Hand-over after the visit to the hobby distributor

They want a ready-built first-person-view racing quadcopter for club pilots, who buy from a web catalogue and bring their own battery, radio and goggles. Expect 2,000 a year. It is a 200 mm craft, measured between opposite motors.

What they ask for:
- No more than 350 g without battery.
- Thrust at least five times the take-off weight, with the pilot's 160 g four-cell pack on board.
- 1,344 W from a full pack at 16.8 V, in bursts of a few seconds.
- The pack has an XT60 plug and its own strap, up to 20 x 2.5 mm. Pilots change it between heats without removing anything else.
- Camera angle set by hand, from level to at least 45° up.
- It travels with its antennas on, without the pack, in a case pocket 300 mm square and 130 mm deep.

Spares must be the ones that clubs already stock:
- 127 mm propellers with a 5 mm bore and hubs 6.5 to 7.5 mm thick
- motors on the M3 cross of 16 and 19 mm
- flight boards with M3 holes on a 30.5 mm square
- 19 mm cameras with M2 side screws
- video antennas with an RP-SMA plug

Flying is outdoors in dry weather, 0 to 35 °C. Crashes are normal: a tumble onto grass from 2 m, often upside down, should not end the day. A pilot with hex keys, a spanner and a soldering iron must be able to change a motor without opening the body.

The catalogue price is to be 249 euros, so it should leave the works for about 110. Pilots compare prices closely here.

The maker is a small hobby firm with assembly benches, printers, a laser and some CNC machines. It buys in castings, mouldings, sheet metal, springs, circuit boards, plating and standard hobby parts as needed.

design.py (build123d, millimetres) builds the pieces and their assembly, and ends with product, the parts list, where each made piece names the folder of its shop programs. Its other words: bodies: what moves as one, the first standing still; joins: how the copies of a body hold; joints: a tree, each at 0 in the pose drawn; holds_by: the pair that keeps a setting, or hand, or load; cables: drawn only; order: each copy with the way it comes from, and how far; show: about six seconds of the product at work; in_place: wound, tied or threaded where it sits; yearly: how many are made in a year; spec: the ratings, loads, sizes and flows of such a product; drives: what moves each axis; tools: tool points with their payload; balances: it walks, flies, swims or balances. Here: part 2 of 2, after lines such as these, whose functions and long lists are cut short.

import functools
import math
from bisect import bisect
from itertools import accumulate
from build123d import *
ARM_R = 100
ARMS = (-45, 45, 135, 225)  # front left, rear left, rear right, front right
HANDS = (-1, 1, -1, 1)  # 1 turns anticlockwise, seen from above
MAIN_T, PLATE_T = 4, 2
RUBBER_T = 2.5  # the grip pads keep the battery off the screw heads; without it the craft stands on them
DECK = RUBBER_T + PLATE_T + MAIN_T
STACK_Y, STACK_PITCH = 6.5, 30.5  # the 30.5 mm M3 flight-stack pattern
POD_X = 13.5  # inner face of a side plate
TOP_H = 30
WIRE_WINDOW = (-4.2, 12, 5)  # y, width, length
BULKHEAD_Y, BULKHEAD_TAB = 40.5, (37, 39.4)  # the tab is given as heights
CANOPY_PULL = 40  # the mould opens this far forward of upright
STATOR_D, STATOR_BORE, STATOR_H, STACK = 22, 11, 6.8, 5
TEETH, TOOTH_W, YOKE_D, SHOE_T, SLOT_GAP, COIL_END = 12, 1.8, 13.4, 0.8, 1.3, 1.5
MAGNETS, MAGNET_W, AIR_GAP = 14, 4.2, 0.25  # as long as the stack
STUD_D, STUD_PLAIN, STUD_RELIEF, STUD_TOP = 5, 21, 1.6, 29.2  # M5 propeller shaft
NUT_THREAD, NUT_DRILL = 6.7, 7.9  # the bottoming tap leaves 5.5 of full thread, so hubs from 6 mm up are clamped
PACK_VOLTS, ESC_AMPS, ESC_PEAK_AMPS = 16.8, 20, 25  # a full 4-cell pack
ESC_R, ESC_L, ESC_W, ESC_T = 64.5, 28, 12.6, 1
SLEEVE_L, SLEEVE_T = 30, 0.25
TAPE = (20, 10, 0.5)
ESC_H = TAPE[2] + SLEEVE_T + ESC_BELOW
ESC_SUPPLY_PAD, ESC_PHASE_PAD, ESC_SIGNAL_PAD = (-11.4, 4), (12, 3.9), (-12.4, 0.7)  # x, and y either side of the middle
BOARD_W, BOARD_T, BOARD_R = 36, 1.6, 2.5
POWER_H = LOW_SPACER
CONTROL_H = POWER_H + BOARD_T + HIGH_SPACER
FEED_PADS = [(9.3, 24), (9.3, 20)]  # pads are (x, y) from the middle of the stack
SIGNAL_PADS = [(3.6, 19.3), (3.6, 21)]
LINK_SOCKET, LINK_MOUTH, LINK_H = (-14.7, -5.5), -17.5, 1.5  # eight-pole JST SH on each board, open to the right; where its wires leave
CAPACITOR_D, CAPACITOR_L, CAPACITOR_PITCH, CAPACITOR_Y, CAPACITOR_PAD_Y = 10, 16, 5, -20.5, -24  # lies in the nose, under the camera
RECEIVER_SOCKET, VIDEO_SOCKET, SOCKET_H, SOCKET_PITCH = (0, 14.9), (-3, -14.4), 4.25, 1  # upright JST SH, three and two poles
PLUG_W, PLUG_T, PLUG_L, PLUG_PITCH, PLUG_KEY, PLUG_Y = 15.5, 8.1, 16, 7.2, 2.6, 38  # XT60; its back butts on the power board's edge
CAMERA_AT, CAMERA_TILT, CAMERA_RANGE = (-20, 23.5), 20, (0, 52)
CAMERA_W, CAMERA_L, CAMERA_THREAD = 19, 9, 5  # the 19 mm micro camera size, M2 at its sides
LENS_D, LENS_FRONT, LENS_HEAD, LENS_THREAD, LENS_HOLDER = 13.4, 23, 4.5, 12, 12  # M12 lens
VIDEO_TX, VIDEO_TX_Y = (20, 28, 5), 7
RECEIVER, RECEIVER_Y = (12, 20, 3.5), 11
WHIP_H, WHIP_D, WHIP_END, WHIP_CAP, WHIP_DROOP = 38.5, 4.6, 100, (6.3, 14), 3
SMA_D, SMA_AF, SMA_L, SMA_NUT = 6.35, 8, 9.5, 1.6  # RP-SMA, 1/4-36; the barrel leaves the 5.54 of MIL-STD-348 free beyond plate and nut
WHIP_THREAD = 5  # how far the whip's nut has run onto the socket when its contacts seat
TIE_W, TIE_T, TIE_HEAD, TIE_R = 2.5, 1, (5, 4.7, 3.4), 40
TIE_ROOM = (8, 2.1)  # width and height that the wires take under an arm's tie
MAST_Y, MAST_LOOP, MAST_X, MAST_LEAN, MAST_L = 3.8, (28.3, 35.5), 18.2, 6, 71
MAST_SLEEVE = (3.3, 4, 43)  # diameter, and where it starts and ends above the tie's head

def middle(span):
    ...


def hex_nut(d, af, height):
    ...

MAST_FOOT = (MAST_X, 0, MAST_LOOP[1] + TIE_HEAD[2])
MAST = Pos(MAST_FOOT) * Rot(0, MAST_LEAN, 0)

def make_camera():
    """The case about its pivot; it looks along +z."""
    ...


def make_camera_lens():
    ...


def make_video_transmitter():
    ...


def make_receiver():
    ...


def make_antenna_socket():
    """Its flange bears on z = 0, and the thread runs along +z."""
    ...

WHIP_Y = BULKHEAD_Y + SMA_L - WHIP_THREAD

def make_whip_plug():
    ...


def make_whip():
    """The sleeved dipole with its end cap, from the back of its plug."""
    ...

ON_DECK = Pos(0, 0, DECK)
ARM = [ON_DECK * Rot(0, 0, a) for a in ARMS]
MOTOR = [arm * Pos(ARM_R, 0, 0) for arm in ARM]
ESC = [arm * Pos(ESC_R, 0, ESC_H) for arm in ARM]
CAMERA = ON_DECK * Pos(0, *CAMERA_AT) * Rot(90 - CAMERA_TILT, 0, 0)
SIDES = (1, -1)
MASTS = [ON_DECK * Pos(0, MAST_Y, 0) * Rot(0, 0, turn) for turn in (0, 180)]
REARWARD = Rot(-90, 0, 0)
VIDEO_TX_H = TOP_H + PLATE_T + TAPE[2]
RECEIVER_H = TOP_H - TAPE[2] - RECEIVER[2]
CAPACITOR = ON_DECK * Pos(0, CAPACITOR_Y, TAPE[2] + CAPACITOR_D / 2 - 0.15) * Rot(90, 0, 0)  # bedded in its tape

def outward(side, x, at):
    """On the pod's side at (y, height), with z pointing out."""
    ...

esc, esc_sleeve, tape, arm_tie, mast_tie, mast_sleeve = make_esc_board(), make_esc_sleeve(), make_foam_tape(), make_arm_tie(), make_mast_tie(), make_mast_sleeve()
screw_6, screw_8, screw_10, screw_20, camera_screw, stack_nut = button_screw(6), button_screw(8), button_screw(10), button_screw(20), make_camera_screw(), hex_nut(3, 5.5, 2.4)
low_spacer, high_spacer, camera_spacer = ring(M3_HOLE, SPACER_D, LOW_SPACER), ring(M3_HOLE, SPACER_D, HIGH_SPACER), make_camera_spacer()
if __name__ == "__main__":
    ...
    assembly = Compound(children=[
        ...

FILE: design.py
        ON_DECK * Pos(0, PLUG_Y - TAPE[1] / 2, 0) * tape,  # Foam tape-7
        ON_DECK * Pos(0, CAPACITOR_Y - CAPACITOR_L / 2, 0) * tape,  # Foam tape-8
        *[place * esc for place in ESC],  # ESC board
        *[place * esc_sleeve for place in ESC],  # ESC sleeve
        *[arm * Pos(TIE_R, 0, 0) * arm_tie for arm in ARM],  # Arm tie
        CAMERA * make_camera(),  # Camera-1
        CAMERA * make_camera_lens(),  # Camera lens-1
        *[outward(side, POD_X, CAMERA_AT) * camera_spacer for side in SIDES],  # Camera spacer
        *[outward(side, POD_X + PLATE_T, CAMERA_AT) * camera_screw for side in SIDES],  # Camera screw
        ON_DECK * Pos(0, VIDEO_TX_Y, VIDEO_TX_H) * make_video_transmitter(),  # Video transmitter-1
        ON_DECK * Pos(0, RECEIVER_Y, RECEIVER_H) * make_receiver(),  # Receiver-1
        ON_DECK * Pos(0, BULKHEAD_Y, WHIP_H) * REARWARD * make_antenna_socket(),  # Antenna socket-1
        ON_DECK * Pos(0, BULKHEAD_Y + PLATE_T, WHIP_H) * REARWARD * hex_nut(SMA_D, SMA_AF, SMA_NUT),  # Socket nut-1
        ON_DECK * Pos(0, WHIP_Y, WHIP_H) * REARWARD * make_whip_plug(),  # Whip plug-1
        ON_DECK * Pos(0, WHIP_Y + 6.5, WHIP_H) * REARWARD * Rot(0, 0, 180) * make_whip(),  # Whip-1
        *[place * mast_tie for place in MASTS],  # Mast tie
        *[place * MAST * Pos(0, 0, MAST_SLEEVE[1]) * mast_sleeve for place in MASTS],  # Mast sleeve
    ])


# ---------------------------------------------------------------- Product


def made(folder, material, finish, **more):
    return {"folder": folder, "material": material, "finish": finish, **more}


def bought(name, material, finish, grams, **more):
    return {"bought": name, "material": material, "finish": finish, "grams": grams, **more}


def thread(male, d, pitch, start, end):
    return {"male": male, "d": d, "pitch": pitch, "from": list(start), "to": list(end)}


def copies(name, count, first=1):
    return [f"{name}-{k}" for k in range(first, first + count)]


def xyz(place, point=(0, 0, 0)):
    return [round(v, 3) for v in (place * Pos(point)).position]


CARBON, PHENOLIC, PLATE_LOOK, ALUMINIUM = "carbon fibre laminate", "phenolic laminate", "#1f1f21 plastic", "aluminium 6061-T6"
RED, ANODISED_RED = "#e8281a plastic", "#a8142c anodised"
WOUND_STATOR = "wound stator for brushless outrunner motor 2205, 2300 KV, 12 teeth, 16.8 V 27 A"
FPV_CAMERA = "micro FPV camera 19 x 19, 600 lines, M12 lens, 5 V 0.1 A"
WHIP = "5.8 GHz sleeve dipole antenna with RP-SMA plug"
SOCKET = f"RP-SMA bulkhead socket with pigtail, {SMA_L} mm barrel"
STUD = [thread(True, STUD_D, 0.8, (0, 0, STUD_PLAIN + STUD_RELIEF), (0, 0, STUD_TOP))]
NUT = [thread(False, STUD_D, 0.8, (0, 0, 0), (0, 0, NUT_THREAD))]
PLUG = "XT60 male battery plug, DC power inlet, 60 A, 100 A peak"
MAGNET = "neodymium arc magnet N52SH 5 x 4.2 x 1.7, {} pole inside"
TIE = "cable tie 2.5 x 100, nylon, 80 N"

PIECES = {
    "Main plate": made("main_plate", CARBON, PLATE_LOOK),  # woven, and cut with its fibres along the arms
    "Belly plate": made("belly_plate", PHENOLIC, PLATE_LOOK),
    "Side plate": made("side_plate", PHENOLIC, PLATE_LOOK),
    "Top plate": made("top_plate", PHENOLIC, PLATE_LOOK),
    "Plug bridge": made("plug_bridge", PHENOLIC, PLATE_LOOK),
    "Antenna plate": made("antenna_plate", PHENOLIC, PLATE_LOOK),
    "Canopy": made("canopy", "PC", RED),
    "Knurled standoff": made("knurled_standoff", ALUMINIUM, ANODISED_RED),
    "Canopy pin": made("canopy_pin", ALUMINIUM, "black anodised"),
    "Plug post": made("plug_post", ALUMINIUM, "black anodised"),
    "Motor base": made("motor_base", ALUMINIUM, ANODISED_RED),
    "Bell cap": made("bell_cap", ALUMINIUM, ANODISED_RED),
    "Flux ring": made("flux_ring", "mild steel S235", "blackened steel"),
    "Left-hand shaft": made("left_hand_shaft", "alloy steel 42CrMo4", "blackened steel", threads=STUD),
    "Right-hand shaft": made("right_hand_shaft", "alloy steel 42CrMo4", "blackened steel", threads=STUD),
    "Propeller CW": made("propeller_cw", "PC", RED),
    "Propeller CCW": made("propeller_ccw", "PC", RED),
    "Left-hand nut": made("left_hand_nut", ALUMINIUM, "black anodised", threads=NUT),
    "Right-hand nut": made("right_hand_nut", ALUMINIUM, "polished aluminium", threads=NUT),
    "ESC board": made("esc_board", "FR4", "#d8b73a plastic"),
    "Power board": made("power_board", "FR4", "black plastic"),
    "Flight controller": made("flight_controller", "FR4", "black plastic"),
    "Foam tape": made("foam_tape", "foam", "black foam"),
    "Plug pad": made("plug_pad", "rubber", "black rubber"),
    "Grip pad": made("grip_pad", "rubber", "black rubber"),
    "Stator": bought(WOUND_STATOR, "silicon steel", "#3d5a3a paint", 6.5),
    "Stator winding": bought(WOUND_STATOR, "copper", "copper", 5),
    "North magnet": bought(MAGNET.format("north"), "neodymium", "nickel", 0.27),
    "South magnet": bought(MAGNET.format("south"), "neodymium", "nickel", 0.27),
    "Bearing outer ring": {"bought": "BEARING 684"},
    "Bearing inner ring": {"bought": "BEARING 684"},
    "Shim": bought("shim ring 4 x 6 x 0.3, brass", "brass", "brass", 0.04),
    "E-clip": {"bought": "DIN6799 3.2"},
    "Pod screw": {"bought": "ISO7380 M3x6", "finish": "blackened steel"},
    "Motor screw": {"bought": "ISO7380 M3x8", "finish": "blackened steel"},
    "Deck screw": {"bought": "ISO7380 M3x10", "finish": "blackened steel"},
    "Stack screw": {"bought": "ISO7380 M3x20", "finish": "blackened steel"},
    "Camera screw": {"bought": "ISO4762 M2x10", "finish": "blackened steel"},
    "Pin washer": {"bought": "ISO7089 M3", "finish": "blackened steel"},
    "Stack nut": {"bought": "ISO4032 M3", "finish": "blackened steel"},
    "Low spacer": bought("round spacer M3 x 3, bore 3.2, outside 6, nylon", "pa6", "black plastic", 0.07),
    "High spacer": bought("round spacer M3 x 5, bore 3.2, outside 6, nylon", "pa6", "black plastic", 0.12),
    "Camera spacer": bought("shoulder spacer M2 x 4, bore 2.2, outside 5, shank 3 x 1.8, nylon", "pa6", "black plastic", 0.08),
    "Battery plug": bought(PLUG, "nylon", "#e2b03c plastic", 1.2),
    "Plug contact": bought(PLUG, "brass", "gold", 1.15),
    "Capacitor": bought("low-ESR electrolytic capacitor 470 uF 35 V, 10 x 16, 28 milliohm", "aluminium", "black plastic", 2),
    "ESC sleeve": bought("clear heat-shrink sleeve, 12 mm", "polyolefin", "clear", 0.25, flexible=True),
    "Mast sleeve": bought("heat-shrink sleeve, 4 mm", "polyolefin", "black rubber", 0.12, flexible=True),
    "Arm tie": bought(TIE, "pa66", "#e3ea2c plastic", 0.2, flexible=True),
    "Mast tie": bought(TIE, "pa66", "#e3ea2c plastic", 0.3, flexible=True),
    "Camera": bought(FPV_CAMERA, "ABS", "#f2650f plastic", 3.2, threads=[thread(False, 2, 0.4, (side * CAMERA_W / 2, 0, 0), (side * (CAMERA_W / 2 - CAMERA_THREAD), 0, 0)) for side in SIDES]
                     + [thread(False, LENS_THREAD, 0.5, (0, 0, LENS_HOLDER), (0, 0, CAMERA_L / 2))]),
    "Camera lens": bought(FPV_CAMERA, "aluminium and glass", "black plastic", 2.8, threads=[thread(True, LENS_THREAD, 0.5, (0, 0, LENS_HOLDER), (0, 0, CAMERA_L / 2))]),
    "Video transmitter": bought("5.8 GHz video transmitter module 200 mW, 7 to 24 V 0.2 A, 5 V camera output", "FR4 and tinplate", "tin", 6),
    "Receiver": bought("2.4 GHz radio receiver module, 16 channels SBUS, 5 V 0.03 A", "FR4", "black plastic", 1.6),
    "Antenna socket": bought(SOCKET, "brass", "nickel", 2.2, threads=[thread(True, SMA_D, 0.706, (0, 0, 0), (0, 0, SMA_L))]),
    "Socket nut": bought("thin nut 1/4-36 for an SMA socket", "brass", "nickel", 0.3, threads=[thread(False, SMA_D, 0.706, (0, 0, 0), (0, 0, SMA_NUT))]),
    "Whip plug": bought(WHIP, "brass", "nickel", 1.8, threads=[thread(False, SMA_D, 0.706, (0, 0, 0), (0, 0, WHIP_THREAD))]),
    "Whip": bought(WHIP, "copper and PVC", "#b5221f plastic", 2.2),
}

ROTORS = ["front left", "rear left", "rear right", "front right"]


def handed(k):
    """Rotor k's shaft, propeller and nut."""
    n, left = k // 2 + 1, HANDS[k] < 0
    hand = "Left-hand" if left else "Right-hand"
    return f"{hand} shaft-{n}", f"Propeller {'CW' if left else 'CCW'}-{n}", f"{hand} nut-{n}"


def own(name, k, count):
    """Rotor k's copies of a piece."""
    return copies(name, count, k * count + 1)


def magnets(k):
    return [*own("North magnet", k, MAGNETS // 2), *own("South magnet", k, MAGNETS // 2)]


def rotor_body(k):
    return [*handed(k), *[f"{name}-{k + 1}" for name in ("Bell cap", "Flux ring", "Shim", "E-clip")], *magnets(k), *own("Bearing inner ring", k, 2)]


def arm_joins(k):
    n = k + 1
    return [[f"Bell cap-{n}", handed(k)[0], "press"], [f"Flux ring-{n}", f"Bell cap-{n}", "press"], [f"Flux ring-{n}", f"Bell cap-{n}", "glue"],  # pressed home wet with retaining compound
            *[[magnet, f"{seat}-{n}", "glue"] for magnet in magnets(k) for seat in ("Flux ring", "Bell cap")],
            *[[outer, f"Motor base-{n}", "press"] for outer in own("Bearing outer ring", k, 2)], [f"Stator-{n}", f"Motor base-{n}", "glue"],
            *[[inner, handed(k)[0], "press"] for inner in own("Bearing inner ring", k, 2)],
            [f"Foam tape-{n}", "Main plate-1", "glue"], [f"ESC sleeve-{n}", f"Foam tape-{n}", "glue"], [f"ESC sleeve-{n}", f"ESC board-{n}", "clamp"], [f"Arm tie-{n}", "Main plate-1", "tie"]]


def put(names, way=None, travel=30):
    return {"put": [names] if isinstance(names, str) else names, **({"from": list(way), "travel": travel} if way else {})}


ABOVE, BELOW, LEFT, RIGHT, FRONT, REAR = (0, 0, 1), (0, 0, -1), (1, 0, 0), (-1, 0, 0), (0, -1, 0), (0, 1, 0)


def arm_steps(k):
    n, (shaft, _, _) = k + 1, handed(k)
    lower, upper = zip(own("Bearing outer ring", k, 2), own("Bearing inner ring", k, 2))
    along = [round(v, 4) for v in ARM[k].x_axis.direction]
    # Once cured, the bell is balanced to G2.5 with epoxy putty inside the cap and under the magnets; the putty is not drawn
    bell = [put(shaft), put(f"Bell cap-{n}", ABOVE), put(f"Flux ring-{n}", BELOW), put(magnets(k), BELOW)]
    motor = [put(f"Motor base-{n}"), put(list(lower), BELOW), put(list(upper), ABOVE), put([f"Stator-{n}", f"Stator winding-{n}"], ABOVE),
             {"group": f"bell {n}", "steps": bell}, put(f"@bell {n}", ABOVE), put(f"Shim-{n}", BELOW), put(f"E-clip-{n}", [-v for v in along], 20)]
    esc = [put(f"ESC board-{n}"), put(f"ESC sleeve-{n}", along, 32)]
    return [{"group": f"motor {n}", "steps": motor}, put(f"@motor {n}", ABOVE), put(own("Motor screw", k, 4), BELOW),
            put(f"Foam tape-{n}", ABOVE), {"group": f"esc {n}", "steps": esc}, put(f"@esc {n}", ABOVE)]


def side_group(n, inside):
    return {"group": f"side {n}", "steps": [put(f"Side plate-{n}"), put(f"Camera spacer-{n}", inside)]}


# The pod is built up on its left plate, which is tied to the top plate at once; the right plate goes on last, its lead-ins toward the tabs
POD_STEPS = [
    put("Top plate-1"), put("Foam tape-5", ABOVE), put("Video transmitter-1", ABOVE), put("Foam tape-6", BELOW), put("Receiver-1", BELOW),
    side_group(1, RIGHT), put("@side 1", LEFT), {"put": ["Mast tie-1"], "in_place": "tied"},
    {"group": "socket", "steps": [put("Antenna plate-1"), put("Antenna socket-1", FRONT), put("Socket nut-1", REAR)]},
    {"group": "tail", "steps": [put("Plug bridge-1"), put("Plug pad-1", BELOW), put(copies("Plug post", 2), BELOW), put(copies("Pod screw", 2, 3), ABOVE), put("@socket", ABOVE)]}, put("@tail", RIGHT, 40),
    put(["Camera-1", "Camera lens-1"], FRONT, 45), put("Camera screw-1", LEFT),
    side_group(2, LEFT), put("@side 2", RIGHT), {"put": ["Mast tie-2"], "in_place": "tied"}, put("Camera screw-2", RIGHT),
    put(copies("Knurled standoff", 2), BELOW), put(copies("Pod screw", 2), ABOVE),
    *[put(f"Mast sleeve-{n}", [round(v, 4) for v in (place * MAST).z_axis.direction], MAST_L) for n, place in enumerate(MASTS, 1)],
]
CANOPY_STEPS = [
    put("Canopy-1", (0, -round(math.sin(math.radians(CANOPY_PULL)), 4), round(math.cos(math.radians(CANOPY_PULL)), 4)), 90),
    put("Canopy pin-1", LEFT, 45), put("Pin washer-1", LEFT), put("Pod screw-5", LEFT), put("Pin washer-2", RIGHT), put("Pod screw-6", RIGHT),
]


def cable(d, colour, points, bodies=()):
    """A wire through (place, heading) pairs on the frame, or on the bodies named first."""
    on = [*bodies, *["frame"] * len(points)]
    return {"d": d, "finish": f"{colour} plastic", "through": [[body, [round(v, 2) for v in at], [round(v, 3) for v in Vector(way).normalized()]] for body, (at, way) in zip(on, points)]}


def over(place, points):
    """(point, heading) pairs given at that place."""
    return [((place * Pos(at)).position, (place * Pos(way)).position - place.position) for at, way in points]


def sided(side, points):
    """Points on the deck's left, or mirrored to its right."""
    return over(ON_DECK, [((side * at[0], *at[1:]), (side * way[0], *way[1:])) for at, way in points])


FEED_D, PHASE_D, SIGNAL_D, LEAD_D = 1.9, 1.5, 0.9, 0.6  # silicone wire of 18, 20 and 28 AWG; the capacitor's own leads
POWER_TOP, CONTROL_TOP, ESC_TOP = POWER_H + BOARD_T, CONTROL_H + BOARD_T, ESC_H + ESC_T
# From the power board's tongue, past the stack's corner post and out under the side plate's arch; front, then rear; inner lane, then outer
FEED_WAYS = {-1: [[((15, -15.3, 5.3), (1, 0, -0.15)), ((22.6, -22.5, 1.8), (0.45, -0.9, -0.25))], [((15, -13.1, 5.4), (1, 0, -0.1)), ((24.2, -18.3, 2), (0.65, -0.75, -0.3))]],
             1: [[((15, 28.3, 5.3), (1, -0.1, -0.15))], [((15, 26.1, 5.4), (1, -0.1, -0.1)), ((23.5, 24.3, 2.6), (1, -0.1, -0.3))]]}
SIGNAL_WAYS = {-1: [(9, -14, 7.8), (15.5, -14.3, 8.8), (20.8, -17.4, 6), (25, -23, 2.8)], 1: [(9, 26.7, 7.8), (15.5, 26.6, 9), (21, 26.2, 5.8), (25, 26.4, 2.6)]}


def arm_cables(k):
    """An ESC's two supply wires, its twisted signal pair, and the motor's three phases."""
    side, end = (1 if v > 0 else -1 for v in xyz(MOTOR[k])[:2])
    wires = []
    for lane, colour in ((-1, "red"), (1, "black")):
        outer = lane * side * end < 0
        pad_x, pad_y = FEED_PADS[outer]
        start = ((pad_x, STACK_Y + end * pad_y, POWER_TOP + FEED_D / 2), (1, 0 if outer else -0.4 * end, 0))
        on_arm = [((TIE_R, lane * 2.6, FEED_D / 2 + 0.05), (1, 0, 0)), *[((x, lane * ESC_SUPPLY_PAD[1], ESC_TOP + FEED_D / 2), (1, 0, 0)) for x in (ESC_R - SLEEVE_L / 2, ESC_R + ESC_SUPPLY_PAD[0])]]
        wires.append(cable(FEED_D, colour, sided(side, [start, *FEED_WAYS[end][outer]]) + over(ARM[k], on_arm)))
    pads = [Vector(side * x, STACK_Y + end * y, DECK + POWER_TOP + SIGNAL_D / 2) for x, y in SIGNAL_PADS]
    on_arm = over(ARM[k], [((TIE_R, 0, TIE_ROOM[1] / 2), (1, 0, 0)), ((ESC_R - SLEEVE_L / 2, 0, ESC_TOP + SIGNAL_D / 2 + 0.2), (1, 0, 0))])
    core = Edge.make_spline([(pads[0] + pads[1]) / 2, *[Vector(side * x, y, DECK + h) for x, y, h in SIGNAL_WAYS[end]], *[at for at, _ in on_arm]], [Vector(side, 0, 0.4).normalized(), on_arm[1][1]], scale=False)
    for lane, colour, start in zip((-1, 1), ("white", "black"), pads):
        points = [(start, (side, 0, 0.4))]
        for step in range(2, 13):
            way, twist = core % (step / 12), math.pi * (step - 12) * (0.4 if side == end else 0.5)
            across = Vector(0, 0, 1).cross(way).normalized()
            points.append((core @ (step / 12) + (across * math.cos(twist) + way.cross(across) * math.sin(twist)) * lane * SIGNAL_D / 2, way))
        points += over(ARM[k], [((ESC_R + ESC_SIGNAL_PAD[0], lane * ESC_SIGNAL_PAD[1], ESC_TOP + SIGNAL_D / 2), (1, 0, 0))])
        wires.append(cable(SIGNAL_D, colour, points))
    for lane in (-1, 0, 1):
        wires.append(cable(PHASE_D, "black", over(ARM[k], [
            ((ESC_R + ESC_PHASE_PAD[0], lane * ESC_PHASE_PAD[1], ESC_TOP + PHASE_D / 2), (1, 0, 0)), ((ESC_R + SLEEVE_L / 2 - 0.5, lane * ESC_PHASE_PAD[1] * 0.95, ESC_TOP + PHASE_D / 2), (1, -0.15 * lane, -0.1)),
            ((ARM_R - 14, lane * 1.7, 2), (1, -0.1 * lane, 0)), ((ARM_R - 8.8, lane * 1.6, STATOR_H - COIL_END - 0.3), (0.6, 0, 1))])))
    return wires


def pod_cables():
    window = WIRE_WINDOW[0]
    wires = [cable(LEAD_D, "silver", sided(side, [((CAPACITOR_PITCH / 2, CAPACITOR_Y, xyz(CAPACITOR)[2] - DECK), REAR), ((CAPACITOR_PITCH / 2, STACK_Y + CAPACITOR_PAD_Y, POWER_TOP + LEAD_D / 2), REAR)]))
             for side in SIDES]
    low, high = POWER_TOP + LINK_H, CONTROL_TOP + LINK_H
    for pole, colour in enumerate(("yellow", "black", "red", "black", "white", "white", "white", "white")):
        y, turn = STACK_Y + LINK_SOCKET[1] + (3.5 - pole) * SOCKET_PITCH, LINK_MOUTH - 2
        link = [((LINK_MOUTH, y, low), RIGHT), ((turn, y, low), RIGHT), ((turn - (high - low) / 2, y, middle((low, high))), ABOVE), ((turn, y, high), LEFT), ((LINK_MOUTH, y, high), LEFT)]
        wires.append(cable(SIGNAL_D, colour, over(ON_DECK, link)))
    # Service loops let the pod be lifted 30 mm and unplugged; the plugs at their ends are not drawn
    mouth, bend, under = CONTROL_TOP + SOCKET_H, 3, RECEIVER_H - SIGNAL_D / 2
    for pole, colour in zip((-1, 0, 1), ("black", "red", "white")):
        x, y = RECEIVER_SOCKET[0] + pole * SOCKET_PITCH, STACK_Y + RECEIVER_SOCKET[1]
        loop = [((x, y, CONTROL_TOP), ABOVE), ((x, y, mouth), ABOVE), ((x, y - bend, mouth + bend), FRONT), ((x, 4, mouth + bend), FRONT), ((x, 0.5, middle((mouth + bend, under))), ABOVE),
                ((x, 4, under - 0.3), REAR), ((x, RECEIVER_Y + 8, under), (0, 1, 0.1))]
        wires.append(cable(SIGNAL_D, colour, over(ON_DECK, loop)))
    for pole, colour in zip((0.5, -0.5), ("red", "black")):
        x, y = VIDEO_SOCKET[0] + pole * SOCKET_PITCH, STACK_Y + VIDEO_SOCKET[1]
        loop = [((x, y, CONTROL_TOP), ABOVE), ((x, y, mouth), ABOVE), ((x, y + bend, mouth + bend), REAR), ((x, 14, mouth + bend), REAR), ((x, 14 + bend, mouth + 2 * bend), ABOVE), ((x, 14, mouth + 3 * bend), FRONT),
                ((x, window + bend, mouth + 3 * bend), FRONT), ((x, window, mouth + 4 * bend), ABOVE), ((x, window, VIDEO_TX_H), ABOVE)]
        wires.append(cable(SIGNAL_D, colour, over(ON_DECK, loop)))
    for x, colour in ((2.1, "red"), (3.1, "black"), (4.1, "yellow")):
        back = over(CAMERA, [((x, 0, -CAMERA_L / 2), BELOW)])
        wires.append(cable(SIGNAL_D, colour, back + over(ON_DECK, [((x, window - 5, 19.8), REAR), ((x, window, 25), ABOVE), ((x, window, VIDEO_TX_H), ABOVE)]), ["camera"]))
    wires.append(cable(1.2, "grey", over(ON_DECK, [((0, VIDEO_TX_Y + VIDEO_TX[1] / 2, VIDEO_TX_H + 3), REAR), ((0, BULKHEAD_Y - 6, WHIP_H), REAR)])))
    for side, mast in zip(SIDES, MASTS):
        beside = MAST_Y + TIE_HEAD[1] / 2 + 0.5
        out = sided(side, [((RECEIVER[0] / 2, beside, RECEIVER_H + 1.2), LEFT), ((POD_X + 0.5, beside, RECEIVER_H + 1), LEFT), ((MAST_X - 0.9, beside, TOP_H + 0.5), ABOVE), ((MAST_X - 0.9, beside, MAST_FOOT[2] - 1.5), ABOVE)])
        wires.append(cable(0.8, "black", out + over(mast * MAST, [((-0.92, 0, z), ABOVE) for z in (MAST_SLEEVE[1], MAST_SLEEVE[2] - 1)])))
    return wires


product = {
    "name": "200 mm FPV racing quadcopter",
    "yearly": 2000,
    "pieces": PIECES,
    "bodies": {"frame": ["Main plate-1"], **{f"{name} rotor": rotor_body(k) for k, name in enumerate(ROTORS)}, "camera": ["Camera-1", "Camera lens-1", *copies("Camera screw", 2)]},
    "joins": [*[join for k in range(len(ARMS)) for join in arm_joins(k)],
              *[[grip, "Belly plate-1", "glue"] for grip in copies("Grip pad", 2)], ["Plug pad-1", "Plug bridge-1", "glue"],
              *[[pole, "Power board-1", "solder"] for pole in copies("Plug contact", 2)], ["Foam tape-7", "Main plate-1", "glue"],  # this tape insulates the deck under the plug's joints
              ["Foam tape-8", "Main plate-1", "glue"], ["Capacitor-1", "Foam tape-8", "glue"], *[[f"Camera spacer-{n}", f"Side plate-{n}", "press"] for n in (1, 2)],
              ["Foam tape-5", "Top plate-1", "glue"], ["Video transmitter-1", "Foam tape-5", "glue"], ["Foam tape-6", "Top plate-1", "glue"], ["Receiver-1", "Foam tape-6", "glue"],
              *[[f"Mast tie-{n}", f"Side plate-{n}", "tie"] for n in (1, 2)], *[[f"Mast sleeve-{n}", f"Mast tie-{n}", "clamp"] for n in (1, 2)]],
    "joints": [*[{"name": name, "type": "hinge", "on": "frame", "moves": f"{name} rotor", "at": xyz(MOTOR[k], (0, 0, STATOR_H)), "axis": [0, 0, HANDS[k]]} for k, name in enumerate(ROTORS)],
               {"name": "camera tilt", "type": "hinge", "on": "frame", "moves": "camera", "at": xyz(CAMERA), "axis": [-1, 0, 0], "range": [v - CAMERA_TILT for v in CAMERA_RANGE],
                "holds_by": ["Camera spacer-1", "Camera-1"]}],
    # 2300 rpm/V is 4.15 mN m per ampere: 20 A rated, 25 A peak. Held still, the propeller asks 0.075 N m for 7 N of thrust at 21,000 rpm. With 0.09 ohm a motor and 25 milliohm in a full pack, the
    # controller's output limit of 85% gives 23,800 rpm, 0.096 N m, 24 A and 8.9 N; in fast flight the propeller unloads, and reaches 27,000 rpm at 16 A. Each ESC ramps its duty with the motor's speed.
    "drives": [{"joint": name, "by": [f"Stator-{n}", f"Flux ring-{n}"], "rated": 0.08, "peak": 0.1, "speed": 27000 * 6} for n, name in enumerate(ROTORS, 1)],
    "tools": [{"on": "Belly plate-1", "at": [0, STACK_Y, RUBBER_T], "payload_kg": 0.16}],  # the pilot's battery, which its own strap pulls against the grip pads
    "balances": True,

    # Battery rail: the pilot's 4-cell pack (14.8 V, 16.8 V full; 80 A, 100 A peak) on the XT60 plug, soldered into the power board, square side to plus. Pulling the plug isolates everything.
    #   The 470 uF capacitor, on its two leads, damps the ring at plugging in and takes the braking current; a 17 V suppressor on the power board clamps what is left.
    #   Each motor: its own ESC (20 A, 25 A peak; gates on its own 12 V regulator), fed by two 18 AWG wires and commanded by a twisted pair, all from the power board; three 20 AWG phases.
    #   The motor feeds have no fuse or current sensor, as on such racers. Rotor position is read from the back-EMF on the phases: no encoder, no brake.
    #   Behind a 1 A fuse on the power board: the flight controller's low-voltage alarm, and the video transmitter (0.2 A) on a plugged two-core lead, with its coaxial pigtail.
    # 5 V rail: step-down converter on the power board, 3 A. One plugged eight-core lead links the two boards: battery volts, 5 V, two grounds and the four throttle signals.
    #   Flight controller with motion sensor and self-oscillating buzzer (0.15 A, own 3.3 V regulator); a diode each keeps USB and converter from feeding one another; a TVS array guards the USB data lines.
    #   Receiver (0.03 A): plugged three-core lead; two antenna wires up the masts. Camera (0.1 A): three-core lead from the transmitter's 5 V output and video input.
    # Stop: the radio's arming switch, or loss of signal, makes the flight controller cut all four ESCs.
    "cables": [*[wire for k in range(len(ARMS)) for wire in arm_cables(k)], *pod_cables()],
    # Wires are soldered to each ESC before its sleeve goes on, and to the power board's open tongues before the arm ties; all other leads are plugged before the pod is lowered.
    "order": [put("Main plate-1"), put(copies("Foam tape", 2, 7), ABOVE), put("Belly plate-1", BELOW), put(copies("Stack screw", 4), BELOW), put(copies("Low spacer", 4), ABOVE),
              {"group": "power", "steps": [put("Power board-1"), put(["Battery plug-1", *copies("Plug contact", 2)], REAR)]}, put("@power", ABOVE),
              put(copies("High spacer", 4), ABOVE), put("Flight controller-1", ABOVE), put(copies("Stack nut", 4), ABOVE), put("Capacitor-1", ABOVE),
              *[step for k in range(len(ARMS)) for step in arm_steps(k)], {"put": copies("Arm tie", 4), "in_place": "tied"},
              {"group": "pod", "steps": POD_STEPS}, put("@pod", ABOVE, 60), put(copies("Deck screw", 4), BELOW), *CANOPY_STEPS,
              put(copies("Grip pad", 2), BELOW), put(["Whip plug-1", "Whip-1"], REAR), put([handed(k)[1] for k in range(len(ARMS))], ABOVE), put([handed(k)[2] for k in range(len(ARMS))], ABOVE)],
    "show": [{"move": {"camera tilt": -17}, "seconds": 0.7}, {"move": {"camera tilt": 15}, "seconds": 0.8},
             {"move": {name: 720 for name in ROTORS}, "seconds": 1.5, "steady": True}, {"move": {name: 3600 for name in ROTORS}, "seconds": 3, "steady": True}],
    "spec": {"grams": 348,
             "volts": PACK_VOLTS, "watts": round(len(ARMS) * ESC_AMPS * PACK_VOLTS), "mates": [["Motor base-1", "M3"], ["Right-hand shaft-1", "M5"], ["Flight controller-1", "holes 30.5"]]},
}
